**Background**

Building contractors, site inspectors and technical schools need to look at ceilings, ducts and wiring in unfinished or closed-off buildings without sending someone in. They order from a catalogue and want a ready-to-use wheeled inspection robot with a pan-tilt camera head. The maker is a small robot workshop that will build 100 a year.

**Goals**

- Carry a zoom camera, a thermal camera and a lamp of at least 500 lm, with the zoom camera, when level, at least 600 mm above the floor. The head must also carry 1 kg of added equipment.
- Look all round without an end stop, straight up, and down to the floor 1 m ahead. A half turn takes at most 4 s, level to straight up at most 10 s.
- Keep a forward view near the floor while the head looks elsewhere.
- Show the picture to people standing beside the robot, at least 10 inches across the diagonal.
- Drive at 1 m/s, turn on the spot, climb 15° ramps and cross 20 mm sills.
- Run four hours on a 24 V battery at an average of 150 W.

**Constraints**

- At most 800 mm long, 600 mm wide and 900 mm high in any head position.
- At most 60 kg, carried by two people.
- IP44, for dusty floors and splashing water. No cable may hang outside.
- One emergency stop takes the power from every motion. The stopped robot holds on a ramp, yet can be released and pushed.
- Controlled by a bought 2.4 GHz remote control, with no outside antenna.
- Parts and labour under 9,000 euros each.
- Two people assemble it. The workshop can't pay for an injection mould as large as the robot's body.

## Design

**What the site asks of the wheels**

I aimed at 50 kg, but the parts add up to 54.5 kg, so I reckon with 55 kg, which leaves 5 kg under the limit. The ramp pulls with 55 × 9.81 × sin 15° = 140 N. Turning on the spot is harder, because the tyres scrub sideways.

1. **Four driven wheels, steered by skidding.** Two driven wheels and castors would put about half the weight on the drive. On the ramp that needs a grip of tan 15° / 0.5 = 0.54, too much for dusty concrete; four driven wheels need 0.27. The wheelbase is 426 mm and the track 434 mm. At a friction of 0.7, turning takes 0.7 × 540 × 0.213 / 0.434 × 0.078 = 14.5 N m a side.

2. **Solid rubber tyres, 156 mm across.** They can't puncture. The lowest screw heads are 46 mm above the floor, which clears the sill and the crest of the ramp. There is no suspension, so on uneven ground one wheel may lift.

**Two motors for four wheels**

3. **One gearmotor a side, with chains to both axles.** Four gearmotors would double the dearest mechanical purchase, so the cost aim decides. Each is a 250 W, 3000 rpm servo with a 20:1 reducer, giving 14 N m rated, 30 N m peak and 150 rpm: π × 0.156 × 150 / 60 = 1.2 m/s.

4. **Right-angle reducers.** The motor with brake and encoder is 148 mm long. Two of them end to end across the hull would have half its inside each, 195 mm even in a robot 600 mm wide; less the motor and a 25 mm sprocket, that leaves 22 mm for an in-line gearbox. So the motors lie lengthwise, behind the battery.

5. **06B chain on 11 teeth.** The axle is 23 mm above the hull's floor and the chain reaches 21 mm below it. Twelve teeth would leave 0.5 mm. The price is a speed ripple of 1 − cos(180°/11) = 4%. Each axle housing slides 6 mm to tension its chain.

6. **C45 axles.** On a grippy floor, at a friction of 0.8, a wheel carrying half the robot slips at about 0.8 × 270 × 0.078 = 17 N m, a chain pull of 16.8 / 0.0169 = 994 N. A jammed wheel can draw all 30 N m, or 1775 N. At the keyway of the 14 mm rear sprocket seat that bends with 1775 × 20.9 / 205 = 181 MPa. With 30,000 / 474 = 63 MPa of torsion that makes √(181² + 3 × 63²) = 211 MPa, under the 305 MPa at which normalised C45 yields. Fatigue at the keyway's notch has still to be worked out. The inner bearing then sees 1775 × 70 / 24 = 5.2 kN, above its static rating of 5.0 kN. That stays open: the servo driver's current limit must lower the jam torque.

**A low hull and a light body**

7. **Welded aluminium hull.** Nose, floor and tail are one bent 3 mm sheet, with 5 mm side plates welded inside it. The battery stands low on its own hatch. On a 15° slope the robot would tip only with its centre of mass above 213 / tan 15° = 795 mm.

8. **A vacuum-formed ABS shell.** An injection mould this large is ruled out, and a metal body would shield the antennas. The head's weight bypasses the plastic through a 6 mm plate and four 20 mm square posts. The front leans back 28° so that people standing can read the 12 inch display.

9. **Carrying and access.** A bow handle between the wheels on each side is laid out for 270 N, just half the weight. Its grip is only 70 mm above the floor, so carriers must bend low. To spare their backs and survive a jerk, the grips must move up on to the metal frame and bear four times their share of the 60 kg limit, 4 × 294 = 1176 N. Their height, above the centre of mass, has to be worked out, and any opening it costs in the shell must be sealed. A lid in one flank, which the grips must leave free, opens on fuses, contactor, main board and the head's plug.

**A head that turns without end**

10. **Two pods on one hollow shaft.** Zoom camera and lamp balance each other across the pan axis, and the sealed middle holds the drive. A single housing in a fork would need two outside arms and a drive in one of them.

11. **Pan by spur gears.** A worm's motor would lie beside the 72-tooth wheel and reach 64 mm off the axis, where the 147 mm neck bore is only 36 mm long to each side; the motor is 50 mm long. An upright geared stepper fits. On the ramp, 1 kg at the camera window pulls with 9.81 × sin 15° × 0.175 = 0.44 N m. The axis is rated at 4 N m, and the gearbox can pass 3 × 72/18 = 12 N m. A 12-way slip ring carries power and data.

12. **Tilt by worm.** One kilogram at the camera window needs 9.81 × 0.105 = 1.0 N m. The stepper gives 0.55 × 50 × 0.28 = 7.7 N m at an assumed worm friction of 0.17, and I rate the axis at 4 N m. A lead angle of 4° locks it while friction stays above tan 4.1° × cos 20° = 0.067, where a belt would need a brake; whether the greased worm creeps when shaken is to be tested. There is no slip clutch, so a hard knock on a pod reaches the worm teeth. What they bear must be worked out before release; if it is too little, the worm wheel needs such a clutch.

**Stopping, pushing and keeping water out**

13. **Stop circuit.** Either of two buttons opens a contactor that feeds all four drives, and the spring brakes close. They hold 2 × 0.7 × 20 / 0.078 = 359 N against the ramp's 140 N. A selector switch lifts them for pushing. Someone in front of the robot can't reach the button on the rear panel, so a second one, in series, sits above the display.

14. **Seals with hard stops.** Foam 1.5 mm thick closes to 1 mm, mostly set by standoffs, lips, spacers or beams. Lip seals guard axles, pan and tilt. Fan and vent have filters and rain hoods.

15. **Cables inside.** The head's leads end in one plug. The pods' leads pass a free arch into the tilt shaft's 13 mm bore.

**Making 100 a year**

- Laser and brake, aluminium 5052: hull, deck, fenders, panels, brackets. No tools of their own.
- Sawn, turned and milled: 6061 for housings, rims, neck, pedestal and head frame; C45 for axles, gears and worm; stainless 303 where seals run.
- Vacuum forming: the shell, with 1.5° draft on its flanks.
- Injection moulding: the head cover. Front and rear are the same piece, so one small mould makes 200 a year.
- Extrusion: pod tubes, with screw ports in the section.
- Rubber moulding: tyres, bonded to the rims.
- Bought: motors, chains, axle sprockets, worm wheel, bearings, seals, slip ring, encoders, battery, electronics other than three circuit boards of my own design, cameras, display, switches and handles.

**Order of assembly and service**

1. Weld and coat the hull; fit nose camera, lamps and sensors.
2. Fit axles, wheels, gearmotors and chains. To tension the chains, take the wheels off again, since they cover the housings' screws.
3. Fit beams and fenders, then the deck with its electronics and posts.
4. Lower the shell with its display and front stop button; add rear panel and neck.
5. Build the head on its pedestal, lower it, and plug it in through the side opening.
6. Close lid and covers; fit the pods.
7. With the robot on a stand, hang the battery hatch in its keyholes and close both hatches. A battery change needs the stand too.

**Check against the brief**

- Cameras: met, zoom camera in one pod, thermal camera in the other.
- Camera height: met, 667 mm when level.
- Lamp: about 650 lm estimated; to be tested.
- Added 1 kg: met. It takes 1.0 of the tilt drive's rated 4 N m, with worm friction to be tested. Four blind M4 threads round the camera's window hold the equipment, which would otherwise have to be clamped on.
- View: met. Pan is endless and tilt is 90° each way; the floor 1 m ahead lies atan(667 / 1000) = 34° down, in clear sight over the nose; straight down, the camera sees the robot itself.
- Head speed: 3 s at 60°/s and 7.5 s at 12°/s by design; to be tested.
- Forward view: met by the nose camera between two lamps.
- Display: met, 12 inches.
- Speed: met, 1.2 m/s.
- Ramp: met, 5.5 of 14 N m a side.
- Turning: met on peak torque only. At a friction of 0.7 it takes 14.5 N m a side, just above the rated 14 and under the peak of 30; grippier floors take more. How long the motors bear it has to be worked out from their heating, and tested; if too short, the reducers need a higher ratio, for which the speed leaves some room.
- Sill: clearance met; crossing to be tested.
- Running time: 24 × 30 / 150 = 4.8 h; to be tested on site.
- Size: met, 704 × 526 mm, and 792 mm high at the worst tilt.
- Mass: 55 kg estimated; to be weighed. Carrying is missed: two people have a handle each, but it is too low, and laid out for 270 N instead of 1176 N.
- IP44: to be tested.
- No outside cable: met.
- Stop, hold and push: met, with a stop button at the front and at the rear. With a flat battery the release needs a charger or 24 V pack in the charge socket.
- Remote control: antennas are inside the plastic shell; range to be tested.
- Cost: not costed; parts and labour must be added up against the 9,000 euros before release. Two gearmotors, sheet metal, the formed shell and the shared cover mould serve it.
- Assembly by two people: not shown; how they lift the robot on to its stand has to be worked out with the new grips.

Two range sensors look ahead, one from each side of the nose; both on one side would leave the other to the operator. Nothing detects a drop, which remains the operator's task. From another room that is too much to ask: sensors looking down at both ends must stop the drives before an edge. How far ahead they look depends on the braking distance, which has to be tested, as has whether they take a ramp's crest or a sill for an edge.

The model that follows has neither the higher grips nor the sensors for drops yet. Both hold up its release.

design.py (build123d, millimetres) builds the pieces and their assembly, and ends with product, the parts list, where each made piece names the folder of its shop programs. Its other words: bodies: what moves as one, the first standing still; joins: how the copies of a body hold; joints: a tree, each at 0 in the pose drawn; couples: gears, screws, belts and cables; rolls: how it runs on the floor; cables: drawn only; order: each copy with the way it comes from, and how far; show: about six seconds of the product at work; along: threaded on before the wire is fixed; yearly: how many are made in a year; spec: the ratings, loads, sizes and flows of such a product; drives: what moves each axis; tools: tool points with their payload; tolerances: datums, sizes and fits that matter, by piece. Part 1 of 4:

FILE: design.py
"""Wheeled inspection robot: a skid-steered base, a body with a screen, and a pan-tilt head with two pods. The front is -y."""

import functools
import math

from build123d import *


# ---- Pose
PAN, TILT = -3, 9

# ---- Standard parts
PITCH = {2: 0.4, 3: 0.5, 4: 0.7, 5: 0.8, 6: 1.0, 8: 1.25}
CLEAR = {2: 2.4, 3: 3.4, 4: 4.5, 5: 5.5, 6: 6.6, 8: 9}
CLINCH = {4: (5.4, 7.9), 5: (6.4, 8.7)}  # shank, body
STANDOFF_D, STANDOFF_L = 4.2, 8
STOP_NUT_D, STOP_NUT_HOLE = 7.1, 8  # M4 clinch standoffs, on whose ends a lid stops; their holes in gasket and shell
KEY, WHEEL_KEY = (5, 5, 3, 2.3), (8, 7, 4, 3.3)  # DIN 6885: width, height, depth in the shaft and in the hub
B6004, B6008, B6805, B608, B686 = (20, 42, 12), (40, 68, 15), (25, 37, 7), (8, 22, 7), (6, 13, 5)  # bore, outside, width
AXLE_SEAL, PAN_SEAL, TILT_SEAL = (25, 35, 7), (55, 72, 8), (25, 37, 7)  # DIN 3760
NEMA_W, NEMA_HOLES, NEMA_PILOT = 42, 31, 22  # NEMA 17
LEAD_IN, SLIP, END_PLAY = 0.5, 0.04, 0.2
# Interference on the shaft (k5) and in the bore (M7, N7); less than none where the outer ring slides (H7)
SEAT_FITS = {B6004: (0.01, 0.02), B6008: (0.01, 0.02), B6805: (0.01, -0.01), B608: (0.005, 0.01), B686: (0.005, -0.01)}
BOARD_T = 1.6
GASKET_W, WIDE_GASKET_W, GASKET_T, GASKET_GAP = 3, 4, 1.5, 1  # closed-cell EPDM foam, tape or sheet, squeezed by a third

# ---- Hull
HULL_X, SIDE_T, HULL_T = 163, 5, 3
FLOOR_Z, HULL_TOP, DECK_T = 52, 210, 3
FLOOR_TOP, DECK_Z = FLOOR_Z + HULL_T, HULL_TOP + GASKET_GAP + DECK_T
NOSE_Y, BAND_Z = 350, (149, 183)
CHIN = (292, 61)
FLOOR_Y, RIM_Y, FLANGE_Y = 240, 326, 298  # the ramp under the chin and the tail
DECK_Y, DECK_GASKET_Y = 322, 310
NOSE_EYE_Z, NOSE_LAMP_X, NOSE_THREAD = 166, 35, 12
RANGER_X, RANGER_UP, RANGER_THREAD, RANGER_L = (-89, 89), 75, 8, 30
RANGER_SLOT, RANGER_SEAT, RANGER_FACE = (12.4, 8.6), (20, 16, 13), 1  # the seat's width, height and mean length; how far the sensor stands out of it
BEAM_W, BEAM_H, BEAM_Y, BEAM_SCREWS = 25, 16, (-240, -100, 100, 240), 13
DECK_SCREW_X = (135, 68)
HATCH_Y, HATCH_OPENING, HATCH_LAP, HATCH_SCREWS = 133, (248, 174), 18, ((266, 60), (110, 192))
KEYHOLE_D, KEYHOLE_SLIDE = 8.5, 7
HANDLE_D, HANDLE_SPAN, HANDLE_Z, HANDLE_REACH, HANDLE_DROP, HANDLE_THREAD = 16, 200, 95, (22, 70), 25, (8, 14)  # between the wheels

# ---- Fenders
FENDER_X, FENDER_Z, FENDER_Y, FENDER_T = 263, 164, 275, 2
LIP_END, SKIRT_END = (304, 123), (282, 88)
FENDER_FLANGE, FENDER_SCREW_Z, FENDER_SCREW_PITCH = 22, 177, 125

# ---- Wheels; z runs outward from the hull's side
TYRE_D, TYRE_W, TYRE_IN, TYRE_SHOULDER = 156, 82, 13, 8
AXLE_Z = TYRE_D / 2
GROOVES, GROOVE_ANGLE, GROOVE_DEPTH = 24, 35, 3.5
RIM_D, RIM_WALL, RIM_WEB, RIM_DISH = 124, 5, (58, 83), (40, 112, 17)  # the dish round the hub: its two diameters and its depth
HOUSING_D, HOUSING_L, HOUSING_PILOT, HOUSING_BORE, CAP_T = 62, 42, 28, 22, 8
HOUSING_BOLT_R, HOUSING_BOLT_ANGLE = 26, 30
AXLE_BEARING_Z, WHEEL_SEAT, SPROCKET_SEAT, AXLE_SHOULDER = (3, 27), 17, 14, -15
AXLE_KEY, END_THREAD, WHEEL_FLANGE = 22, (5, 15), (36, 3)
END_WASHER, SPROCKET_WASHER = (5.5, 25, 2), (5.3, 20, 2)  # the chain's plates allow 23 beside the teeth

# ---- Chain drive, ISO 606 06B-1
CHAIN_PITCH, CHAIN_LINKS, CHAIN_PLATE, CHAIN_W, CHAIN_SLACK, ROLLER_SEAT = 9.525, 56, 8.2, 13.5, 0.1, 6.5
SPROCKET_TEETH, SPROCKET_TIP, SPROCKET_HUB, SPROCKET_L, TOOTH_W = 11, 37.5, 29, 25, 5.3
SPROCKET_NECK = (23, 4.5)  # the groove beside the teeth that the chain's plates run in
TOOTH_RELIEF = 0.13 * CHAIN_PITCH  # each side at the tip, on a radius of one pitch
TOOTH_RELIEF_H = math.sqrt(CHAIN_PITCH**2 - (CHAIN_PITCH - TOOTH_RELIEF) ** 2)
SPROCKET_PCD = CHAIN_PITCH / math.sin(math.pi / SPROCKET_TEETH)
CHAIN_SPAN = (CHAIN_LINKS - SPROCKET_TEETH) / 2 * CHAIN_PITCH - CHAIN_SLACK
MOTOR_Z, MOTOR_X, MOTOR_PILOT, MOTOR_PCD = 102, 110, 50, 70
AXLE_Y = math.sqrt(CHAIN_SPAN**2 - (MOTOR_Z - AXLE_Z) ** 2)
SPROCKET_X = HULL_X + AXLE_SHOULDER - SPROCKET_L
BRACKET_T, BRACKET_L, BRACKET_FOOT, BRACKET_SCREWS = 4, 90, 50, (-33, -18, 22)
BRACKET_ARM_Z, BRACKET_EAR_Z, BRACKET_EAR_Y = 144, 157, 32
TAKE_UP, NUT_PLATE = (-1, 5), (68, 36, 5)  # each axle slides from 1 nearer the motor to 5 further off, which takes up 1.9 % of wear
TENSIONER, TENSIONER_OFF, TENSIONER_SCREWS, PUSH_SCREW_L = (10, 36, 10), 41, 22, 30

# ---- Battery and electrics
BATTERY, BATTERY_SET_BACK = (200, 160, 130), 3
BATTERY_SOCKET, BATTERY_PLUG, BATTERY_SOCKET_AT = (16, 36, 44), (14, 34, 36), (56, 20)  # SB50
CLAMP_T, CLAMP_W, CLAMP_STUDS, CLAMP_PLAY, CLAMP_GAP, PAD = 2, 70, (113, 22), 0.6, 2, (180, 60, 3)
COMPUTER, COMPUTER_AT, COMPUTER_HOLES = (150, 100, 45), (0, -157), (164, 66)
COMPUTER_PLUG, COMPUTER_PLUG_Z = (35, 12), 22
COMPUTER_PLUGS = {"power": (1, 19, 12), "link": (1, 3, 12), "video": (1, -17, 20), "camera": (-1, 18, 16), "network": (-1, -9, 16)}  # end, y, width
DRIVER, DRIVER_AT, DRIVER_HOLES = (128, 97, 32), (0, 160), (140, 66)
LANE_X, EAR_L, EAR_T = 105, 7, 3
EARED_UNITS = {  # place, size; the fuses and the contactor stand behind the side lid
    "Fuse block": ((LANE_X, -90), (36, 44, 24)), "Fuse holder": ((LANE_X, 22), (26, 44, 24)), "Contactor": ((LANE_X, 98), (36, 44, 52)), "Shunt regulator": ((-LANE_X, 56), (36, 122, 30))}
GROMMET_AT, GROMMET_D = ((-LANE_X, -45), (-LANE_X, 160), (LANE_X, 160), (LANE_X, -32)), 28
TRAY, TRAY_T, MOUNT_HOLES, MOUNT_H = (120, 196), 2, (100, 160), 15
MAIN_BOARD, MAIN_BOARD_Y, MAIN_HOLES = (110, 100), -20, (102, 92)
ROUTER, ROUTER_Y, ROUTER_HOLES = (80, 56, 22), 68, 56
MAIN_PLUGS = {"supply": (-47, -33), "computer": (37, -43), "display": (24, -44), "link": (49, 12), "nose": (-49, 24), "router": (-39, 44), "radio": (-27, 44), "bus": (-9, 44), "driver": (10, 44), "stop": (26, 44),
              "fan": (39, 44), "coil": (49, 31), "front stop": (8, -44)}
AXIS_BOARD, AXIS_HOLES = (92, 56), (82, 44)
AXIS_PLUGS = {"in": (-24, -18.5), "lamp": (-7, -21.5), "drive": (7, -18.5), "motor": (24, -18.5), "out": (-24, 18.5), "ring": (0, 18.5), "encoder": (24, 21.5)}
CARRIER, CARRIER_Z, CARRIER_HOLES, CARRIER_BOARD_X, RECEIVER_X = (170, 70), 365, 46, 15, -50
CARRIER_WING, NECK_SOCKET_X, NECK_SOCKET_THREAD, NECK_SOCKET_L, NECK_PLUG = 45, -107, 28, 22, (34, 56, 8)  # the plug's diameter, length and thread

# ---- Body
SHELL_X, SHELL_Y, SHELL_T, SHELL_R = 153, 268, 3, 8
SHELL_DRAFT, SHELL_LEAN = 1.5, 28
SHOULDER, SHOULDER_Z = (133, 414), 397
CROWN_FOOT, CROWN_TOP, SHELL_TOP = (114, 145), (95, 103), 460
GLASS, GLASS_UP = (252, 178), 120
BEZEL, BEZEL_UP, BEZEL_T, BEZEL_R, BEZEL_SCREWS = (282, 210), 117, 10, 16, ((270, 70), (192, 90))
BEZEL_LIP, BEZEL_SCREW_DEPTH = 2, 7.7
DISPLAY_FLANGE, DISPLAY_BODY, REBATE = (258, 184, 7), (246, 172, 20), 8
PANEL, PANEL_UP, PANEL_T, PANEL_BORDER = (220, 170), 115, 2, 18
SCREEN_OPENING, PANEL_OPENING, OPENING_R = [v + 3 for v in DISPLAY_BODY[:2]], [v - 2 * PANEL_BORDER for v in PANEL], 6
SWITCH_AT, LOGIC_FUSE_AT, STOP_AT, RELEASE_AT, SOCKET_AT = ((x, 40) for x in (-70, -37, 0, 42, 75))
FAN_AT, VENT_AT = (48, -28), (-48, -28)
FRONT_STOP_UP = 20  # up the crown's front, where the button clears the head plate as the shell comes down
PANEL_HOLE, SOCKET_THREAD, LOGIC_FUSE_THREAD, NOTCH = 22, 16, 12, (3.2, 1.8)  # IEC 60947-5-1: a 22.3 hole with its key notch
FAN_W, FAN_T, FAN_HOLES, FAN_HOLE, FILTER_T = 60, 15, 50, 4.3, 6
LID_W, LID_UP, LID_R = 464, (29, 175), 14  # in the right flank, along its slopes
VENT_W, VENT_HOOD_H, VENT_HOOD_T = 42, 20, 2
RAIL_L, RAIL_T, RAIL_LEG, RAIL_SCREW_UP, RAIL_SCREW_Y = 496, 2, 25, 15, (-200, -70, 70, 200)
POST_W, POST_X, POST_Y, HEAD_PLATE, HEAD_PLATE_T = 20, 75, 72, (176, 184), 6
POST_L = SHELL_TOP - SHELL_T - HEAD_PLATE_T - DECK_Z
LIMITER_D, LIMITER_L = 10, SHELL_T + GASKET_GAP
HATCH_NUT_L, PANEL_NUT_L = HULL_T + GASKET_GAP, PANEL_T + SHELL_T + GASKET_GAP

# ---- Neck and pedestal
NECK_D, NECK_BORE, NECK_FOOT, NECK_FOOT_T, NECK_PCD = 160, 147, 188, 4, 172
NECK_Z, NECK_TOP, NECK_FLANGE, NECK_FLANGE_T = SHELL_TOP + GASKET_GAP, 498, 186, 8
PEDESTAL_D, PEDESTAL_Z, PEDESTAL_FLANGE_Z, PEDESTAL_TOP = 196, 492, 506, 567
CONE_D, CONE_WAIST, COLLAR_D = 154, (142, 537), 123
PEDESTAL_PCD, PEDESTAL_ANGLE = 170, 36

# ---- Pan drive
PAN_BEARING_Z, GEAR_ROOM, GEAR_ROOM_Z, POCKETS = (511, 541), 123, 509, (6, 48, 22, 36)
SPINDLE_BORE, SPINDLE_Z, SPINDLE_PILOT, SPINDLE_PCD, SPINDLE_THREAD = 16, (484, 568.5), 24, 42, 25
GEAR_SEAT, GEAR_TEETH, PINION_TEETH, MODULE, BACKLASH = 30, 72, 18, 1, 0.05
GEAR_Z, GEAR_W, GEAR_L, GEAR_HUB_D, GEAR_KEY = 498, 8, 13, 46, 10
PINION_Z, PINION_HUB, PINION_W, PINION_HUB_D, PINION_BORE = 488, 9, 10, 15, 8
PAN_CENTRES = MODULE * (GEAR_TEETH + PINION_TEETH) / 2
CASE_Z, CASE_T, CASE_D, CASE_FLANGE, CASE_PCD = 479, 4, 126, 145, 136
GEARBOX_PCD, SLIP_RING_PCD = 28, 35
RING_D, RING_T, RING_NOTCH, RING_SHIM = 44, 4, (3.1, 2.3), (30, 42, 2)
READER, READER_UP, READER_R, READER_HOLES = (20, 18, 8), 5, 37, 12  # its sensor lies READER_UP above its foot, and on both axes in the middle of the ring
PAN_RING_Z = GEAR_Z - RING_SHIM[2] - RING_T
PAN_READER_Z = PAN_RING_Z + RING_T / 2 - READER_UP
READER_SPACER_L = PAN_READER_Z - CASE_Z - CASE_T
READER_LEAD, LEAD_HOLE = (0, -51), 8
LOCKNUT_T, RELIEF = 7, 2.5
PAN_RIB_BORE, PAN_RIB_PLAY, PAN_SPACER_D = 62, 0.1, 48

# ---- Head; its origin is where the pan and tilt axes cross
TILT_Z = 662
COVER_X, COVER_T, COVER_DRAFT, CHIN_BLEND = 83, 3, 1.5, 14
COVER_ROWS = [(0, 89, -76, 78), (20, 89, -76, 77), (40, 88, -75, 74), (56, 86, -73, 68), (70, 83, -68, 62), (84, 80, -63, 60)]  # x, half depth, bottom, top
COVER_FLAT, COVER_END, COVER_EDGE = (28, 78), 54, 5
COVER_SCREW_Z, COVER_RIM_ANGLE = 49, 35
TABLE_D, TABLE_T = COLLAR_D - 2 * COVER_T, 8
TABLE_Z = SPINDLE_Z[1] - TILT_Z
TABLE_TOP = TABLE_Z + TABLE_T

# ---- Tilt drive
CHEEK_X, CHEEK_T, CHEEK_FOOT, CHEEK_FRONT, CHEEK_BACK, CHEEK_SCREW_Y = 36, 10, 32, -40, 52, 22
SLEEVE_PILOT, SLEEVE_D, SLEEVE_FLANGE, SLEEVE_FLANGE_T, SLEEVE_PCD = 42, 46, 66, 5, 56
SHAFT_D, SHAFT_BORE, SHAFT_X, SLEEVE_SHOULDER_X = 30, 13, 108, 72.5
POD_SEAT, POD_THREAD, POD_THREAD_L, POD_RELIEF = 22, 20, 5, (18.5, 2)
TILT_SPRING, POD_SEAL = (30, 37.03, 1.5), (24.5, 36, 1.5)
TILT_BEARING_X = [SLEEVE_SHOULDER_X - B6805[2] - room for room in (0, TILT_SPRING[2])]  # left, right
SHAFT_SLOT_X, SHAFT_SLOT, SLOT_LINER = -17, (20, 12), 1
CLIP_BORE, CLIP_W, CLIP_FOOT, CLIP_AT, CLIP_REACH = 7, 10, 2, (-24.5, -30), 9
WHEEL_TEETH, WHEEL_W, WHEEL_HUB, WHEEL_KEY_L, POD_KEY_L = 50, 10, (42, 10), 18, 12
TILT_RING_X, INDEX_PIN, INDEX_HOLE = READER_UP - CHEEK_X, (3, 6), (2.98, 4)
SHAFT_COLLAR, SHAFT_COLLAR_X = 34, (TILT_RING_X + RING_T / 2, -WHEEL_W / 2)  # its shoulders place the encoder ring and the worm wheel
CIRCLIP, CIRCLIP_GROOVE, CIRCLIP_X = (28.6, 35.6, 1.5), 1.6, WHEEL_W / 2 + WHEEL_HUB[1] + 0.05  # DIN 471, 30 x 1.5
WORM_D, WORM_L, WORM_SHANK, WORM_NECK, WORM_BACKLASH, THROAT = 14, 22, 11.4, 8, 0.05, 0.5
WORM_LEAD = math.pi * MODULE
LEAD_ANGLE = math.degrees(math.atan(MODULE / WORM_D))
WORM_Y = (MODULE * WHEEL_TEETH + WORM_D) / 2
BRIDGE_T, MOTOR_BRIDGE_Z, MOTOR_BRIDGE_W, MOTOR_BRIDGE_HOLES = 8, -36.5, 40, (24, 40)
TILT_SHAFT_D, TILT_SHAFT_L, TILT_MOTOR_L, FLAT = 5, 7, 48, 0.5
COUPLING_D, COUPLING_L, COUPLING_HUB, COUPLING_Z = 15, 14, 5, -34
UPPER_ARM, LOWER_ARM, WORM_WALL_Y, WORM_HOLE = (18, 23, 33), (24, -19, -13), 42, 18  # an arm's front, underside and top
WORM_DOWEL_Z, WORM_SCREW_Z = (-13, 27), (-3, 17)
TOP_BRIDGE_Y, TOP_BRIDGE_HOLES = 54, (-30, 30)
TOP_BRIDGE_Z = COVER_SCREW_Z - BRIDGE_T / 2
TOP_BRIDGE_TOP = TOP_BRIDGE_Z + BRIDGE_T
WORM_BEARING_Z, WORM_FOOT, WORM_TOP = (LOWER_ARM[1] + 0.5, UPPER_ARM[2] - B608[2]), COUPLING_Z + COUPLING_L - COUPLING_HUB + 0.5, UPPER_ARM[2] - 0.5
WORM_END_THREAD, KEEPER_R, WASHER = (5, 9), 14.4, (4.3, 9, 0.8)
PIN_D, PIN_L, PIN_HOLE, PIN_SLIP_HOLE, STOP_R, LUG_X, LUG_R, TILT_STOP = 5, 20, 4.98, 5.02, 26, 31, 28, 93
STOP_ANGLE = TILT_STOP + math.degrees(math.asin(PIN_D / STOP_R))
SPACER_L = 5

# ---- Pods; a pod's x runs outward from its inner face, its y up from its middle, its z forward
POD_X, POD_UP, POD_W, POD_H, POD_R = 86.5, 5, 108, (120, 104), (5, 24)
POD_L, POD_WALL, FACE_T, BACK_T = 180, 3, 12, 5
PORTS, PORT_D = ((6.5, 53), (96.5, 42)), 9
CAMERA_EYE, LAMP_EYE, EYE_LIP, WINDOW_RIM, WINDOW_T = 59, 74, 2, 3, 3
EYE_PAD = (78, 90, 3, 8)  # the raised frame round the camera's window: width, height, rise, corner radius
PAD_THREADS = (64, 76)  # the spacing of its four blind M4 threads, which hold added equipment
HOOD_L, HOOD_T, HOOD_DROP, HOOD_LIP, HOOD_SCREW_Z = 216, 2, 30, 15, 50
POD_HUB_D, POD_HUB_L, POD_HUB_PILOT, POD_HUB_PCD = 54, 14, 33, 44
CAMERA, CAMERA_HOLES, SHELF_T, SHELF_SCREWS = (50, 60, 97), (36, 50), 2.5, (36, -43)
SHELF_L, POD_SWITCH, POD_SWITCH_Z, POD_SWITCH_HOLES = 152, (44, 28, 12), -136, 34
LAMP_BOARD, LAMP_HOLES, LAMP_PLUG, LAMP_BORE = 76, 64, (-24, 0), 18
REFLECTOR_H, REFLECTOR_FLANGE, REFLECTOR_FLANGE_T = 6.7, 98, 2.5
THERMAL, THERMAL_HOLES, THERMAL_POST, THERMAL_SPACER_L, THERMAL_PLATE_T = (26, 26, 22), 21, (-40, 42), 12, 2
LED_RINGS, THERMAL_EYE = ((12, 29, 15), (6, 17, 0)), 12  # count, radius, first angle
LENS_D, LENS_H, LENS_HOLE = 9.9, 6.6, 10


# ---- Modelling helpers
X, Y, Z = Vector(1, 0, 0), Vector(0, 1, 0), Vector(0, 0, 1)
ON = (Align.CENTER, Align.CENTER, Align.MIN)
UNDER = (Align.CENTER, Align.CENTER, Align.MAX)


def facing(at, way, x_dir=None):
    """The place at a point whose z axis points that way."""
    return Plane(origin=at, x_dir=x_dir, z_dir=way).location


def polar(radius, degrees):
    return radius * math.cos(math.radians(degrees)), radius * math.sin(math.radians(degrees))


def circle_of(radius, count, first=0):
    return [polar(radius, first + 360 * k / count) for k in range(count)]


def corners(width, height, x=0, y=0):
    return [(x + i * width / 2, y + j * height / 2) for i in (-1, 1) for j in (-1, 1)]


def both_sides(points):
    """Half an outline, and its mirror image about the second axis."""
    return [*points, *((-p[0], *p[1:]) for p in reversed(points))]


def outline(points):
    """A face within corners (x, y), or (x, y, radius) where they are rounded."""
    face = Face(Wire.make_polygon([p[:2] for p in points]))
    for x, y, *radius in points:
        if radius and radius[0]:
            face = face.fillet_2d(radius[0], [face.vertices().sort_by_distance((x, y, 0))[0]])
    return face if face.normal_at().Z > 0 else -face


def section(*points):
    """The half section of a round piece from corners (diameter, z), or (diameter, z, chamfer)."""
    spots, path = [Vector(p[0] / 2, 0, p[1]) for p in points], []
    for k, (spot, point) in enumerate(zip(spots, points)):
        neighbours = spots[k - 1], spots[(k + 1) % len(spots)]
        path += [spot + (n - spot).normalized() * point[2] for n in neighbours] if len(point) > 2 else [spot]
    return Face(Wire.make_polygon(path))


def beside(points, gap):
    """The polyline that runs a gap to the left of another."""
    spots = [Vector(p[:2]) for p in points]
    lefts = [Z.cross((b - a).normalized()) for a, b in zip(spots, spots[1:])]
    return [tuple(p + (m + n) * (gap / (1 + m.dot(n))))[:2] for p, m, n in zip(spots, lefts[:1] + lefts, lefts + lefts[-1:])]


def strip(points, thickness):
    """The section of bent sheet: one skin runs through the points, the metal lies to its left. A third number is a bend's inner radius."""
    near, far = [p[:2] for p in points], beside(points, thickness)
    for k in range(1, len(points) - 1):
        a, b, c = (Vector(p[:2]) for p in points[k - 1 : k + 2])
        inner, left = (*points[k], thickness)[2], (b - a).cross(c - b).Z > 0
        near[k], far[k] = (*near[k], inner + thickness * left), (*far[k], inner + thickness * (not left))
    return outline(near + far[::-1])


def tapped(size, depth):
    """A blind metric thread at each location, with its deeper core hole."""
    Hole(size / 2, depth)
    Hole((size - PITCH[size]) / 2, depth + 3 * PITCH[size])


def countersunk(size, depth=None):
    """The seat of an ISO 10642 screw at each location."""
    CounterSinkHole(CLEAR[size] / 2, 1.12 * size, depth, counter_sink_angle=90)


def journal(bearing):
    return bearing[0] + SEAT_FITS[bearing][0]


def housing_bore(bearing):
    return bearing[1] - SEAT_FITS[bearing][1]


def hub_keyway(bore, key=KEY):
    """A broached keyway toward +x, through a hub on the z axis."""
    Box(bore / 2 + key[3], key[0], 2000, align=(Align.MIN, Align.CENTER, Align.CENTER), mode=Mode.SUBTRACT)


def key_seat(shaft, z, length, key=KEY):
    """The place of a key that lies along a shaft on the z axis, on its +x side; its length and its width."""
    return facing((shaft / 2 - key[2], 0, z), X, Z), length, key[0]


def shaft_keyway(place, length, width):
    with BuildSketch(Plane(place)) as slot:
        SlotOverall(length, width)
    extrude(slot.sketch, 2 * width, mode=Mode.SUBTRACT)


def keyed_hole(thread):
    """The hole for a threaded barrel, with a notch toward +y for its lug."""
    with BuildSketch() as hole:
        Circle((thread + 0.3) / 2)
        Rectangle(NOTCH[0], (thread + 0.3) / 2 + NOTCH[1], align=(Align.CENTER, Align.MIN))
    return hole.sketch


def lid_outline(inset, radius):
    """The side lid's edge, or what lies that far inside it; x runs to the rear, y up the flank."""
    (low, high), slope = LID_UP, math.tan(math.radians(SHELL_LEAN))
    line = [(0, low), (LID_W / 2, low), (LID_W / 2 - (high - low) * slope, high), (0, high)]
    return outline(both_sides([(*p, radius) for p in beside(line, inset)[1:-1]]))


def involute_gear(teeth, backlash, addendum=MODULE):
    """The outline of a 20 degree involute gear with a tooth on +x."""
    pitch, pressure = MODULE * teeth / 2, math.radians(20)
    base, root, tip = pitch * math.cos(pressure), pitch - 1.25 * MODULE, pitch + addendum
    roll = lambda r: math.tan(math.acos(min(base / r, 1))) - math.acos(min(base / r, 1))
    half = lambda r: math.degrees((math.pi * MODULE / 2 - backlash) / (2 * pitch) + roll(pitch) - roll(r))
    start, edges = max(base, root), []
    for k in range(teeth):
        at = lambda r, side: polar(r, 360 * k / teeth + side * half(r))
        for side in (-1, 1):
            edges.append(Edge.make_three_point_arc(at(start, side), at((start + tip) / 2, side), at(tip, side)))
            if start > root:
                edges.append(Edge.make_line(at(root, side), at(start, side)))
        edges.append(Edge.make_line(at(tip, -1), at(tip, 1)))
        edges.append(Edge.make_line(at(root, 1), polar(root, 360 * (k + 1) / teeth - half(root))))
    face = Face(Wire(edges))
    return face if face.normal_at().Z > 0 else -face


# ---- Places that several pieces share
NOSE = [(FLOOR_Y, FLOOR_Z), CHIN, (NOSE_Y, BAND_Z[0]), (NOSE_Y, BAND_Z[1]), (RIM_Y, HULL_TOP), (FLANGE_Y, HULL_TOP)]
HULL_LINE = [*((-y, z) for y, z in reversed(NOSE)), *NOSE]
CHIN_UP = Vector(0, CHIN[0] - NOSE_Y, BAND_Z[0] - CHIN[1]).normalized()
NOSE_EYES = [facing((x, -NOSE_Y, NOSE_EYE_Z), -Y) for x in (0, -NOSE_LAMP_X, NOSE_LAMP_X)]
CHIN_LEAN = CHIN_UP.get_angle(Z)
RANGER_SEATS_AT = [facing(Vector(x, HULL_T / CHIN_UP.Z - CHIN[0], CHIN[1]) + CHIN_UP * RANGER_UP, Y, X) for x in RANGER_X]  # on the chin's inner face; z runs level to the rear
RANGER_SLOTS = [facing((place * Pos(0, 0, -HULL_T / CHIN_UP.Z / 2)).position, X.cross(CHIN_UP), CHIN_UP) for place in RANGER_SEATS_AT]
BRACKET_HOLES = [(x, y * BRACKET_SCREWS[2]) for x in BRACKET_SCREWS[:2] for y in (-1, 1)]
BRACKET_EARS = [facing((HULL_X - SIDE_T - BRACKET_T - MOTOR_X, s * BRACKET_EAR_Y, BRACKET_EAR_Z - FLOOR_TOP), -X) for s in (-1, 1)]
FOOT_HOLES = [(side * (MOTOR_X + x), y) for side in (-1, 1) for x, y in BRACKET_HOLES]
EAR_SCREWS = [(s * BRACKET_EAR_Y, BRACKET_EAR_Z) for s in (-1, 1)]
BATTERY_STUDS = corners(2 * CLAMP_STUDS[0], 2 * CLAMP_STUDS[1])
HATCHES = [Pos(0, s * HATCH_Y, FLOOR_Z) for s in (-1, 1)]
HATCH_HOLES = [spot for pattern in HATCH_SCREWS for spot in corners(*pattern)]
HOUSING_BOLTS = corners(*(2 * v for v in polar(HOUSING_BOLT_R, HOUSING_BOLT_ANGLE)))
CHAIN_R = (SPROCKET_PCD + CHAIN_PLATE) / 2
TENSIONER_Y = AXLE_Y - TENSIONER_OFF
TENSIONER_HOLES = [(0, s * TENSIONER_SCREWS / 2) for s in (-1, 1)]
FENDER_SCREW_Y = [k * FENDER_SCREW_PITCH for k in range(-2, 3)]
HANDLE_HOLES = [(s * HANDLE_SPAN / 2, HANDLE_Z) for s in (-1, 1)]
BEAM_Z = DECK_Z - DECK_T - BEAM_H / 2  # the deck stops on the beams, which stand above the hull's rim by its gasket
BEAM_ENDS = [(y + s * BEAM_SCREWS / 2, BEAM_Z) for y in BEAM_Y for s in (-1, 1)]
RAIL_HOLES = [(s * DECK_SCREW_X[0], y) for s in (-1, 1) for y in BEAM_Y]
DECK_HOLES = [(s * DECK_SCREW_X[1], y) for s in (-1, 1) for y in BEAM_Y]
UNIT_HOLES = [*corners(*COMPUTER_HOLES, *COMPUTER_AT), *corners(*DRIVER_HOLES, *DRIVER_AT), *((x, y + s * (size[1] / 2 + EAR_L)) for (x, y), size in EARED_UNITS.values() for s in (-1, 1))]
POSTS = corners(2 * POST_X, 2 * POST_Y)
FRONT = Pos(0, -SHELL_Y, DECK_Z) * Rot(90 - SHELL_LEAN, 0, 0)  # on the shell's front: x across, y up the slope, z outward
REAR = Rot(0, 0, 180) * FRONT * Pos(0, PANEL_UP)
FRONT_STOP = facing((0, -CROWN_FOOT[1], SHOULDER[1]), (0, SHOULDER[1] - SHELL_TOP, CROWN_FOOT[1] - CROWN_TOP[1]), X) * Pos(0, FRONT_STOP_UP)  # on the crown, above the display
FLANK = Pos(SHELL_X, 0, DECK_Z) * Rot(0, 90 - SHELL_DRAFT, 0)
SHELL_SCREWS = [Rot(0, 0, a) * FLANK * Pos(-RAIL_SCREW_UP, y) for a in (0, 180) for y in RAIL_SCREW_Y]
LID = FLANK * Rot(0, 0, 90)
LID_CUT = LID * Pos(0, sum(LID_UP) / 2) * Rot(2 * SHELL_DRAFT, 0, 0) * Pos(0, -sum(LID_UP) / 2)  # square to the left flank, on which the shell lies while it is routed
LID_CORNERS = sorted((v.Y, v.X) for v in lid_outline(PANEL_BORDER / 2, 0).vertices() if v.X > 0)
LID_HOLES = [(k * (x - PANEL_BORDER / 2) / 3, y) for y, x in LID_CORNERS for k in (-3, -1, 1, 3)]
BEZEL_ROWS = [[(s * across / 2, k * pitch) for s in (-1, 1) for k in (-1, 0, 1)] for across, pitch in BEZEL_SCREWS]
BEZEL_SPOTS = [*BEZEL_ROWS[0], *((x, y) for y, x in BEZEL_ROWS[1])]  # from the middle of the glass
BEZEL_HOLES = [(x, GLASS_UP + y) for x, y in BEZEL_SPOTS]
STRIP_HOLES, STRIP_ROWS = [(k * (PANEL[0] - PANEL_BORDER) / 2, 0) for k in (-1, 0, 1)], [(0, s * (PANEL[1] - PANEL_BORDER) / 2) for s in (-1, 1)]
PANEL_HOLES = [(x, y) for _, y in STRIP_ROWS for x, _ in STRIP_HOLES]
FAN_SPOTS, VENT_SPOTS = (corners(FAN_HOLES, FAN_HOLES, *at) for at in (FAN_AT, VENT_AT))
NECK_HOLES = circle_of(NECK_PCD / 2, 4, 45)
PEDESTAL_HOLES = corners(*polar(PEDESTAL_PCD, PEDESTAL_ANGLE))
CASE_HOLES = circle_of(CASE_PCD / 2, 4, 45)
GEARBOX_HOLES = circle_of(GEARBOX_PCD / 2, 4, 45)
SLIP_RING_HOLES = circle_of(SLIP_RING_PCD / 2, 3, 90)
READER_PAIR = [(s * READER_HOLES / 2, -READER_R) for s in (-1, 1)]
SPINDLE_HOLES = circle_of(SPINDLE_PCD / 2, 4, 45)
CHEEK_FEET = corners(2 * CHEEK_X + CHEEK_T, 2 * CHEEK_SCREW_Y)
SLEEVE_HOLES = circle_of(SLEEVE_PCD / 2, 4, 45)
BRIDGE_ENDS = [*((y, MOTOR_BRIDGE_Z + BRIDGE_T / 2) for y in MOTOR_BRIDGE_HOLES), *((y, COVER_SCREW_Z) for y in TOP_BRIDGE_HOLES)]
WORM_DOWELS, WORM_SCREWS = ([((WORM_WALL_Y + CHEEK_BACK) / 2, z) for z in levels] for levels in (WORM_DOWEL_Z, WORM_SCREW_Z))
COUPLING_SCREWS = [(COUPLING_HUB / 2, TILT_SHAFT_D), (COUPLING_L - COUPLING_HUB / 2, B686[0])]  # level, shaft
STOP_PINS = [polar(STOP_R, 90 + s * STOP_ANGLE) for s in (-1, 1)]
KEEPERS = [(s * KEEPER_R, WORM_Y) for s in (-1, 1)]
RIM_WAYS = [Vector(polar(1, -90 + s * COVER_RIM_ANGLE)) for s in (-1, 1)]
POD_PORTS = [(x, s * y) for x, y in PORTS for s in (-1, 1)]
POD_HUB_HOLES = circle_of(POD_HUB_PCD / 2, 4, 45)
POD_HUB = facing((POD_WALL, -POD_UP, 0), X, Y)
POD_TOP_WAY = Vector((POD_H[0] - POD_H[1]) / 2, POD_W).normalized()
HOOD_SEATS = [facing((*at, s * HOOD_SCREW_Z), way) for at, way in (((POD_W / 2, sum(POD_H) / 4), POD_TOP_WAY), ((POD_W, 0), X)) for s in (-1, 1)]
LEDS = [spot for count, radius, first in LED_RINGS for spot in circle_of(radius, count, first)]
CAMERA_FACE_HOLES = [(s * SHELF_SCREWS[0] / 2, -SHELF_SCREWS[1]) for s in (-1, 1)]
THERMAL_PAIR = [(0, s * THERMAL_HOLES / 2) for s in (-1, 1)]
THERMAL_POSTS = [(THERMAL_POST[0], s * THERMAL_POST[1]) for s in (-1, 1)]
LAMP_FACE_HOLES = corners(LAMP_HOLES, LAMP_HOLES) + THERMAL_POSTS
POD_SWITCH_PAIR = [(s * POD_SWITCH_HOLES / 2, 0) for s in (-1, 1)]
SHELF_HOLES = [*corners(*CAMERA_HOLES, 0, -CAMERA[2] / 2), *((x, POD_SWITCH_Z) for x, _ in POD_SWITCH_PAIR)]
AXLE_KEYS = [key_seat(WHEEL_SEAT, sum(RIM_WEB) / 2, AXLE_KEY), key_seat(SPROCKET_SEAT, AXLE_SHOULDER - SPROCKET_L / 2, AXLE_KEY)]
SPINDLE_KEY = key_seat(GEAR_SEAT, GEAR_Z + GEAR_L / 2 - 0.5, GEAR_KEY)
POD_SEAT_END = SHAFT_X - POD_THREAD_L - POD_RELIEF[1]
SHAFT_KEYS = [key_seat(SHAFT_D, WHEEL_HUB[1] / 2, WHEEL_KEY_L, WHEEL_KEY), *(key_seat(POD_SEAT, s * (POD_X + POD_SEAT_END) / 2, POD_KEY_L) for s in (-1, 1))]


# ---- Hull
def make_hull_pan():
    """Nose, floor and tail in one bent sheet."""
    with BuildPart() as pan:
        extrude(Plane.YZ * strip(HULL_LINE, HULL_T), HULL_X, both=True)
        with Locations(*NOSE_EYES):
            Hole(NOSE_THREAD / 2 + 0.2, 2 * HULL_T)
        with BuildSketch(*RANGER_SLOTS):  # the range sensors look level through the sloping chin
            SlotOverall(*RANGER_SLOT)
        extrude(amount=HULL_T, both=True, mode=Mode.SUBTRACT)
        with Locations(*((x, y, FLOOR_TOP) for x, y in FOOT_HOLES)):
            Hole(6 / 2, 2 * HULL_T)
        with BuildSketch(*HATCHES):
            RectangleRounded(*HATCH_OPENING, 3)
            with Locations(*HATCH_HOLES):
                Circle(STOP_NUT_D / 2)
        extrude(amount=HULL_T, mode=Mode.SUBTRACT)
    return pan.part


def make_sensor_seat():
    """Its bevel is bonded behind the chin, and aims a range sensor level."""
    width, height, length = RANGER_SEAT
    bevel = height / 2 * math.tan(math.radians(CHIN_LEAN))
    with BuildPart() as seat:
        extrude(Plane.YZ * outline([(-height / 2, -bevel), (height / 2, bevel), (height / 2, length), (-height / 2, length)]), width / 2, both=True)
        Hole(RANGER_THREAD / 2)
    return seat.part


def flat_gasket(edge, opening, spots, hole):
    """As cut from self-adhesive foam sheet; the screws pass through it."""
    with BuildPart() as gasket:
        extrude(edge - opening, GASKET_T)
        with Locations(*spots):
            Hole(hole / 2)
    return gasket.part


def hatch_outline():
    with BuildSketch() as edge:
        RectangleRounded(*(v + 2 * HATCH_LAP for v in HATCH_OPENING), 10)
    return edge.sketch


def make_hatch_gasket():
    return flat_gasket(hatch_outline(), RectangleRounded(*HATCH_OPENING, 3), HATCH_HOLES, STOP_NUT_HOLE)


def make_drive_hatch():
    """It closes on a gasket under the floor, and opens on the motors, their plugs and the chains."""
    with BuildPart() as hatch:
        with BuildSketch():
            add(hatch_outline())
            with Locations(*HATCH_HOLES):
                Circle(CLEAR[4] / 2, mode=Mode.SUBTRACT)
        extrude(amount=HULL_T)
    return hatch.part


def make_battery_hatch():
    """The battery is clamped on it, and comes out with it. It hangs by keyholes on its four side screws, which stay in the hull."""
    with BuildPart() as hatch:
        add(make_drive_hatch())
        with BuildSketch():
            with Locations(*corners(*HATCH_SCREWS[0], 0, KEYHOLE_SLIDE)):
                Circle(KEYHOLE_D / 2)
                Rectangle(CLEAR[4], KEYHOLE_SLIDE, align=(Align.CENTER, Align.MAX))
            with Locations(*((x, y + BATTERY_SET_BACK) for x, y in BATTERY_STUDS)):
                Circle(5 / 2)
        extrude(amount=HULL_T, mode=Mode.SUBTRACT)
    return hatch.part


def make_side_plate():
    """x runs along the hull, y up. It stands inside the pan."""
    inside = beside(HULL_LINE, HULL_T)[len(NOSE) :]
    step = FLANGE_Y - 1
    with BuildPart() as plate:
        extrude(outline(both_sides([*((*p, HULL_T) for p in inside[:-1]), (step, HULL_TOP - HULL_T), (step, HULL_TOP)])), SIDE_T)
        with BuildSketch():  # the axle housings slide in slots
            with Locations(*((s * (AXLE_Y + sum(TAKE_UP) / 2), AXLE_Z) for s in (-1, 1))):
                SlotCenterToCenter(TAKE_UP[1] - TAKE_UP[0], HOUSING_PILOT + 0.2)
                with Locations(*HOUSING_BOLTS):
                    SlotCenterToCenter(TAKE_UP[1] - TAKE_UP[0], CLEAR[5])
        extrude(amount=SIDE_T, mode=Mode.SUBTRACT)
        with Locations(*((y, FENDER_SCREW_Z) for y in FENDER_SCREW_Y), *corners(2 * TENSIONER_Y, TENSIONER_SCREWS, 0, AXLE_Z)):
            Hole(5 / 2)
        with Locations(*EAR_SCREWS):
            Hole(6 / 2)
        with Locations(*HANDLE_HOLES):
            Hole(CLEAR[HANDLE_THREAD[0]] / 2)
        with Locations(*((y, z, SIDE_T) for y, z in BEAM_ENDS)):
            countersunk(5)
    return plate.part


def make_cross_beam():
    half = HULL_X - SIDE_T
    with BuildPart() as beam:
        Box(2 * half, BEAM_W, BEAM_H)
        with Locations(*(facing((s * half, t * BEAM_SCREWS / 2, 0), X * s) for s in (-1, 1) for t in (-1, 1))):
            tapped(5, 13)
        with Locations(*((s * x, 0) for s in (-1, 1) for x in DECK_SCREW_X)):
            Hole(5 / 2)
    return beam.part


def make_deck():
    with BuildPart() as deck:
        with BuildSketch():
            RectangleRounded(2 * HULL_X, 2 * DECK_Y, 3)
        extrude(amount=DECK_T)
        for spots, size in ((RAIL_HOLES + DECK_HOLES, CLEAR[5]), (POSTS, CLEAR[6]), (UNIT_HOLES + corners(*MOUNT_HOLES), CLINCH[4][0]), (GROMMET_AT, GROMMET_D)):
            with Locations(*spots):
                Hole(size / 2)
    return deck.part


def make_fender():
    """The right one, in place: a top with an upright flange, a skirt, and a lip at each end."""
    t, bend = FENDER_T, 2 * FENDER_T
    down = (Vector(LIP_END) - Vector(FENDER_Y, FENDER_Z)).normalized()
    flat = FENDER_Y - bend * math.tan(math.acos(down.X) / 2)
    knee = Vector(FENDER_Y, FENDER_Z) + down * (FENDER_Y - flat + 1.5)
    with BuildPart() as fender:
        across = [(FENDER_X, SKIRT_END[1]), (FENDER_X, FENDER_Z), (HULL_X + t, FENDER_Z), (HULL_X + t, FENDER_Z + FENDER_FLANGE)]
        extrude(Plane.XZ * strip(across, t), flat, both=True)
        skirt = [(*SKIRT_END, 6), (*LIP_END, 6), (FENDER_Y + 4, FENDER_Z - bend - 1.5), (flat, FENDER_Z - bend - 1.5)]
        extrude(Plane.YZ.offset(FENDER_X - t) * outline(both_sides(skirt)), t)
        along = [LIP_END, (FENDER_Y, FENDER_Z), (-FENDER_Y, FENDER_Z), (-LIP_END[0], LIP_END[1])]
        extrude(Plane.YZ.offset(HULL_X + bend) * strip(along, t), FENDER_X - HULL_X - 2 * bend)
        for side in (-1, 1):  # past its bend each lip widens, to close the corners
            lip = [(side * LIP_END[0], LIP_END[1]), (side * knee.X, knee.Y)][::side]
            extrude(Plane.YZ.offset(HULL_X + 0.4) * strip(lip, t), FENDER_X - HULL_X - t - 0.8)
        with Locations(*(facing((HULL_X, y, FENDER_SCREW_Z), X) for y in FENDER_SCREW_Y)):
            Hole(CLEAR[5] / 2, 2 * t)
    return fender.part


def make_motor_bracket():
    """The origin is on the floor, under the reducer's face. An arm over the chains leads their pull into the side plate."""
    rise, arm, wall = MOTOR_Z - FLOOR_TOP, BRACKET_ARM_Z - FLOOR_TOP, HULL_X - SIDE_T - MOTOR_X
    with BuildPart() as bracket:
        extrude(Plane.XZ * strip([(BRACKET_T - BRACKET_FOOT, 0), (BRACKET_T, 0), (BRACKET_T, arm), (wall, arm), (wall, arm + 24)], BRACKET_T), BRACKET_L / 2, both=True)
        with Locations(facing((0, 0, rise), X)):
            Hole(MOTOR_PILOT / 2 + 0.15, 2 * BRACKET_T)
            with PolarLocations(MOTOR_PCD / 2, 4, 45):
                Hole(CLEAR[5] / 2, 2 * BRACKET_T)
        with Locations(*BRACKET_HOLES, *BRACKET_EARS):
            Hole(CLINCH[5][0] / 2, 2 * BRACKET_T)
    return bracket.part


def make_battery_clamp():
    """A hat over the battery, with a tab down its front and its back."""
    x, y, top, t = BATTERY[0] / 2 + CLAMP_PLAY, BATTERY[1] / 2 + CLAMP_PLAY, BATTERY[2] + CLAMP_GAP, CLAMP_T
    foot = CLAMP_STUDS[0] + 9
    with BuildPart() as clamp:
        extrude(Plane.XZ * strip([(-foot, 0), (-x, 0), (-x, top), (x, top), (x, 0), (foot, 0)], t), CLAMP_W / 2, both=True)
        extrude(Plane.YZ * strip([(-y, top - 25), (-y, top), (y, top), (y, top - 25)], t), 20, both=True)
        with Locations(*BATTERY_STUDS):
            Hole(CLEAR[6] / 2, 2 * t)
    return clamp.part


# ---- Wheels and chain drive
def make_axle():
    inner, outer, seat = AXLE_SHOULDER - SPROCKET_L + 0.5, RIM_WEB[1] - 0.5, journal(B6004)
    collar = AXLE_BEARING_Z[0] + B6004[2], AXLE_BEARING_Z[1]
    sleeve, ring_end, step = B6004[0] - SLIP, AXLE_BEARING_Z[1] + B6004[2], RIM_WEB[0] - 0.5
    with BuildPart() as axle:
        revolve(section((0, inner), (SPROCKET_SEAT - SLIP, inner, LEAD_IN), (SPROCKET_SEAT - SLIP, AXLE_SHOULDER), (seat, AXLE_SHOULDER, LEAD_IN), (seat, collar[0]), (25, collar[0], 0.3), (25, collar[1], 0.3),
                        (seat, collar[1]), (seat, ring_end - 1), (sleeve, ring_end), (sleeve, step, LEAD_IN), (WHEEL_SEAT - SLIP, step), (WHEEL_SEAT - SLIP, outer, LEAD_IN), (0, outer)), Axis.Z)
        fillet(min(axle.edges().filter_by(GeomType.CIRCLE).filter_by_position(Axis.Z, AXLE_SHOULDER - 0.1, AXLE_SHOULDER + 0.1), key=lambda e: e.radius), LEAD_IN)
        with Locations(facing((0, 0, inner), -Z), (0, 0, outer)):
            tapped(*END_THREAD)
        for key in AXLE_KEYS:
            shaft_keyway(*key)
    return axle.part


def make_axle_housing():
    pilot, bore, floor = HOUSING_PILOT, housing_bore(B6004), AXLE_BEARING_Z[0]
    with BuildPart() as housing:
        revolve(section((HOUSING_BORE, 1 - SIDE_T), (pilot, 1 - SIDE_T, LEAD_IN), (pilot, 0), (HOUSING_D, 0, LEAD_IN), (HOUSING_D, HOUSING_L, LEAD_IN), (bore, HOUSING_L, LEAD_IN), (bore, floor), (32, floor),
                        (32, floor - 1), (HOUSING_BORE, floor - 1)), Axis.Z)
        with Locations(*HOUSING_BOLTS):
            Hole(CLEAR[5] / 2)
    return housing.part


def make_axle_cap():
    nose, top, spigot = AXLE_BEARING_Z[1] + B6004[2] + END_PLAY, HOUSING_L + CAP_T, housing_bore(B6004) - 2 * SLIP
    with BuildPart() as cap:
        revolve(section((32, nose), (spigot, nose, LEAD_IN), (spigot, HOUSING_L), (HOUSING_D, HOUSING_L, LEAD_IN), (HOUSING_D, top, LEAD_IN), (AXLE_SEAL[1], top, LEAD_IN), (AXLE_SEAL[1], top - AXLE_SEAL[2]), (32, top - AXLE_SEAL[2])), Axis.Z)
        with Locations(*HOUSING_BOLTS):
            Hole(CLEAR[5] / 2)
    return cap.part


def make_nut_plate():
    """Inside the hull it takes the housing's screws, slides with them and covers the slots."""
    with BuildPart() as plate:
        with BuildSketch():
            RectangleRounded(*NUT_PLATE[:2], 4)
        extrude(amount=NUT_PLATE[2])
        Hole(HOUSING_BORE / 2)
        with Locations(*HOUSING_BOLTS):
            Hole(5 / 2)
    return plate.part


def make_wheel_spacer():
    """The seal runs on it. The end screw clamps the rim on its flange, and through it the outer bearing on the axle's collar."""
    low, high, (flange, thick) = AXLE_BEARING_Z[1] + B6004[2], RIM_WEB[0], WHEEL_FLANGE
    with BuildPart() as spacer:
        revolve(section((B6004[0], low, 0.3), (AXLE_SEAL[0], low, LEAD_IN), (AXLE_SEAL[0], high - thick), (flange, high - thick, 0.3), (flange, high, 0.3), (B6004[0], high, 0.3)), Axis.Z)
    return spacer.part


def rim_blank():
    low, high, well, seat = TYRE_IN - 2, TYRE_IN + TYRE_W, RIM_D - 2 * RIM_WALL, RIM_D - 0.1
    return section((WHEEL_SEAT, RIM_WEB[0], LEAD_IN), (well, RIM_WEB[0]), (well, low, LEAD_IN), (RIM_D + 4, low, LEAD_IN), (RIM_D + 4, TYRE_IN), (seat, TYRE_IN), (seat, high, 1), (well, high, 1), (well, RIM_WEB[1]),
                   (WHEEL_SEAT, RIM_WEB[1], LEAD_IN))


def make_rim():
    """Its web is closed and smooth, so that no finger reaches the fixed screw heads behind it."""
    hub, dish, depth = RIM_DISH
    with BuildPart() as rim:
        revolve(rim_blank(), Axis.Z)
        with BuildSketch(Plane.XY.offset(RIM_WEB[1])):
            Circle(dish / 2)
            Circle(hub / 2, mode=Mode.SUBTRACT)
        extrude(amount=-depth, mode=Mode.SUBTRACT)
        hub_keyway(WHEEL_SEAT)
    return rim.part

@functools.cache
def make_tyre():
    """Solid rubber, with a staggered herringbone tread."""
    half, crown = TYRE_W / 2, TYRE_D / 2
    groove = outline([(-1.5, -GROOVE_DEPTH), (1.5, -GROOVE_DEPTH), (4, 1), (-4, 1)])
    with BuildPart() as tyre:
        revolve(Plane.XZ * outline([(RIM_D / 2, -half), (crown, -half, TYRE_SHOULDER), (crown, half, TYRE_SHOULDER), (RIM_D / 2, half)]), Axis.Z)
        for side in (-1, 1):
            lie = Pos(0, crown, side * (half / 2 + 3)) * Rot(0, side * GROOVE_ANGLE, 0)
            extrude([Rot(0, 0, (k + 0.25 * side) * 360 / GROOVES) * lie * groove for k in range(GROOVES)], 26, both=True, mode=Mode.SUBTRACT)
    return tyre.part


def roller_gaps():
    """A roller seat and two straight flanks to each gap."""
    seat, pitch = ROLLER_SEAT / 2, SPROCKET_PCD / 2
    gap = outline([(pitch - 2 * seat, 0, seat), (pitch + 3, -(3 + 2 * seat) * math.tan(math.pi / 6)), (pitch + 3, (3 + 2 * seat) * math.tan(math.pi / 6))])
    return [Rot(0, 0, 360 * k / SPROCKET_TEETH) * gap for k in range(SPROCKET_TEETH)]


def sprocket_teeth():
    with BuildSketch() as teeth:
        Circle(SPROCKET_TIP / 2)
        add(roller_gaps(), mode=Mode.SUBTRACT)
    return teeth.sketch


def tooth_side(z, inward):
    """Start, middle and tip of the arc that relieves the side of a tooth at z (ISO 606)."""
    foot = SPROCKET_TIP / 2 - TOOTH_RELIEF_H
    return [Vector(foot + rise, 0, z + inward * (CHAIN_PITCH - math.sqrt(CHAIN_PITCH**2 - rise**2))) for rise in (0, TOOTH_RELIEF_H / 2, TOOTH_RELIEF_H)]


def tooth_section(width, bore=0, lead_in=0):
    """The half section of a disc whose two sides are relieved as a tooth's."""
    low, high = tooth_side(0, 1), tooth_side(width, -1)
    inside = [(bore / 2 + lead_in, 0, width), *[(bore / 2, 0, width - lead_in), (bore / 2, 0, lead_in)] * bool(lead_in), (bore / 2 + lead_in, 0, 0)]
    with BuildLine() as edge:
        ThreePointArc(*low)
        Line(low[-1], high[-1])
        ThreePointArc(*high[::-1])
        Polyline(high[0], *inside, low[0])
    return Face(edge.wire())


def sprocket(both_ends=False):
    """Teeth at z = 0, or at both ends; beside them the hub is necked for the chain's plates."""
    neck, neck_w = SPROCKET_NECK
    barrel = SPROCKET_L - (1 + both_ends) * (TOOTH_W + neck_w)
    with BuildPart() as wheel:
        for z in (0, SPROCKET_L - TOOTH_W)[: 1 + both_ends]:
            revolve(Pos(0, 0, z) * tooth_section(TOOTH_W), Axis.Z)
        extrude(roller_gaps(), SPROCKET_L, mode=Mode.SUBTRACT)
        Cylinder(neck / 2, SPROCKET_L, align=ON)
        with Locations((0, 0, TOOTH_W + neck_w)):
            Cylinder(SPROCKET_HUB / 2, barrel, align=ON)
        Hole(SPROCKET_SEAT / 2)
        chamfer([e for e in wheel.edges().filter_by(GeomType.CIRCLE) if abs(e.radius - SPROCKET_SEAT / 2) < 0.01], LEAD_IN)
        hub_keyway(SPROCKET_SEAT)
    return wheel.part


def make_drive_sprocket():
    return sprocket(both_ends=True)


def make_chain_tensioner():
    """Its push screw, along x, drives the loosened axle housing away from the motor until the chain gives 4 at mid-span."""
    with BuildPart() as tensioner:
        Box(*TENSIONER, align=ON)
        with Locations(*TENSIONER_HOLES):
            Hole(CLEAR[5] / 2)
        with Locations(facing((0, 0, TENSIONER[2] / 2), X)):
            Hole(5 / 2)
    return tensioner.part


# ---- Body
def shell_body(inset):
    """The body's skin, or what lies that far inside it; it runs on below the deck."""
    low = DECK_Z - 20
    side = lambda z: SHELL_X - (z - DECK_Z) * math.tan(math.radians(SHELL_DRAFT))
    front = lambda z: SHELL_Y - (z - DECK_Z) * math.tan(math.radians(SHELL_LEAN))
    crown = [[(2 * foot - top, 2 * SHOULDER[1] - SHELL_TOP), (top, SHELL_TOP)] for foot, top in zip(CROWN_FOOT, CROWN_TOP)]
    trunk = [[(side(low), low), (side(SHOULDER_Z), SHOULDER_Z), SHOULDER], [(front(low), low), (front(SHOULDER[1]), SHOULDER[1])]]
    blocks = []
    for across, along in (trunk, crown):
        with BuildPart() as block:
            extrude(Plane.XZ * outline(beside(both_sides(across), inset)), 2 * SHELL_Y, both=True)
            extrude(Plane.YZ * outline(beside(both_sides(along), inset)), 2 * SHELL_X, both=True, mode=Mode.INTERSECT)
            fillet([e for e in block.edges() if e.bounding_box().max.Z > across[0][1] + 10], SHELL_R - inset)
        blocks.append(block.part)
    with BuildPart() as body:
        add(blocks[0])
        add(split(blocks[1], Plane.XY.offset(SHOULDER[1] - 10), mode=Mode.PRIVATE))
        ledge = body.faces().filter_by(Plane.XY).sort_by(Axis.Z)[-2]
        fillet(ledge.inner_wires()[0].edges(), SHELL_R - SHELL_T + inset)
    return body.part


@functools.cache
def make_shell():
    with BuildPart() as shell:
        add(shell_body(0))
        add(shell_body(SHELL_T), mode=Mode.SUBTRACT)
        split(bisect_by=Plane.XY.offset(DECK_Z + GASKET_GAP))
        with BuildSketch(Plane(FRONT * Pos(0, GLASS_UP))):
            RectangleRounded(*SCREEN_OPENING, OPENING_R)
        with BuildSketch(Plane(REAR)):
            RectangleRounded(*PANEL_OPENING, OPENING_R)
        with BuildSketch(Plane(LID_CUT)):
            add(lid_outline(PANEL_BORDER, OPENING_R))
        with BuildSketch(Plane.XY.offset(SHELL_TOP)):
            Circle(NECK_BORE / 2)
        extrude(amount=2 * SHELL_T, both=True, mode=Mode.SUBTRACT)
        extrude(FRONT_STOP * keyed_hole(PANEL_HOLE), 2 * SHELL_T, both=True, mode=Mode.SUBTRACT)
        holes = [([FRONT * Pos(p) for p in BEZEL_HOLES], CLEAR[3]), ([*(REAR * Pos(p) for p in PANEL_HOLES), *(LID * Pos(p) for p in LID_HOLES)], STOP_NUT_HOLE), (SHELL_SCREWS, 5.5),
                 ([(*p, SHELL_TOP) for p in NECK_HOLES], LIMITER_D + 0.5)]
        for places, size in holes:
            with Locations(*places):
                Hole(size / 2, 2 * SHELL_T)
    return shell.part


def bezel_outline(inset):
    with BuildSketch() as edge:
        with Locations((0, BEZEL_UP - GLASS_UP)):
            RectangleRounded(*(v - 2 * inset for v in BEZEL), BEZEL_R - inset)
    return edge.sketch


def bezel_rebate():
    with BuildSketch() as edge:
        RectangleRounded(DISPLAY_FLANGE[0] + 1, DISPLAY_FLANGE[1] + 1, 4)
    return edge.sketch


def make_bezel():
    """The origin is behind the middle of the glass. It stops on a lip, inside which its gasket lies."""
    with BuildPart() as bezel:
        with BuildSketch():
            add(bezel_outline(0))
            RectangleRounded(*GLASS, 4, mode=Mode.SUBTRACT)
        extrude(amount=BEZEL_T)
        fillet(bezel.faces().sort_by(Axis.Z)[-1].outer_wire().edges(), 3)
        extrude(bezel_rebate(), REBATE, mode=Mode.SUBTRACT)  # it holds the display
        extrude(bezel_outline(BEZEL_LIP), GASKET_GAP, mode=Mode.SUBTRACT)
        with Locations(*BEZEL_SPOTS):
            Hole(2.3 / 2, BEZEL_SCREW_DEPTH)
    return bezel.part


def make_bezel_gasket():
    return flat_gasket(bezel_outline(BEZEL_LIP + 0.5), bezel_rebate(), BEZEL_SPOTS, 3)


def panel_outline():
    with BuildSketch() as edge:
        RectangleRounded(*PANEL, 8)
    return edge.sketch


def make_rear_panel():
    with BuildPart() as panel:
        with BuildSketch():
            add(panel_outline())
            with Locations(FAN_AT, VENT_AT), GridLocations(0, 6, 1, 7):
                SlotOverall(VENT_W, 3.5, mode=Mode.SUBTRACT)
            with Locations(STOP_AT, SWITCH_AT, RELEASE_AT):
                add(keyed_hole(PANEL_HOLE), mode=Mode.SUBTRACT)
        extrude(amount=PANEL_T)
        for spots, size in ((PANEL_HOLES + FAN_SPOTS + VENT_SPOTS, CLEAR[4]), ([SOCKET_AT], SOCKET_THREAD + 0.3), ([LOGIC_FUSE_AT], LOGIC_FUSE_THREAD + 0.3)):
            with Locations(*spots):
                Hole(size / 2)
    return panel.part


def make_panel_gasket():
    return flat_gasket(panel_outline(), RectangleRounded(*PANEL_OPENING, OPENING_R), PANEL_HOLES, STOP_NUT_HOLE)


def make_nut_strip():
    """It is bonded inside the shell. Its nuts reach through shell and gasket, and the rear panel stops on them."""
    with BuildPart() as nuts:
        with BuildSketch():
            RectangleRounded(PANEL[0], PANEL_BORDER - 2, 3)
        extrude(amount=PANEL_T)
        with Locations(*STRIP_HOLES):
            Hole(STOP_NUT_D / 2)
    return nuts.part


def make_side_lid():
    """Nothing is wired to it. It opens on the fuses, the contactor, the neck's plug, the main board and the computer."""
    with BuildPart() as lid:
        extrude(lid_outline(0, LID_R), PANEL_T)
        with Locations(*LID_HOLES):
            Hole(CLEAR[4] / 2)
    return lid.part


def make_lid_gasket():
    return flat_gasket(lid_outline(0, LID_R), lid_outline(PANEL_BORDER, OPENING_R), LID_HOLES, STOP_NUT_HOLE)


def make_lid_frame():
    """It is bonded inside the shell, stiffens the opening and keeps the side lid's nuts."""
    with BuildPart() as frame:
        extrude(lid_outline(1, LID_R - 1) - lid_outline(PANEL_BORDER - 1, OPENING_R + 1), PANEL_T)
        with Locations(*LID_HOLES):
            Hole(STOP_NUT_D / 2)
    return frame.part
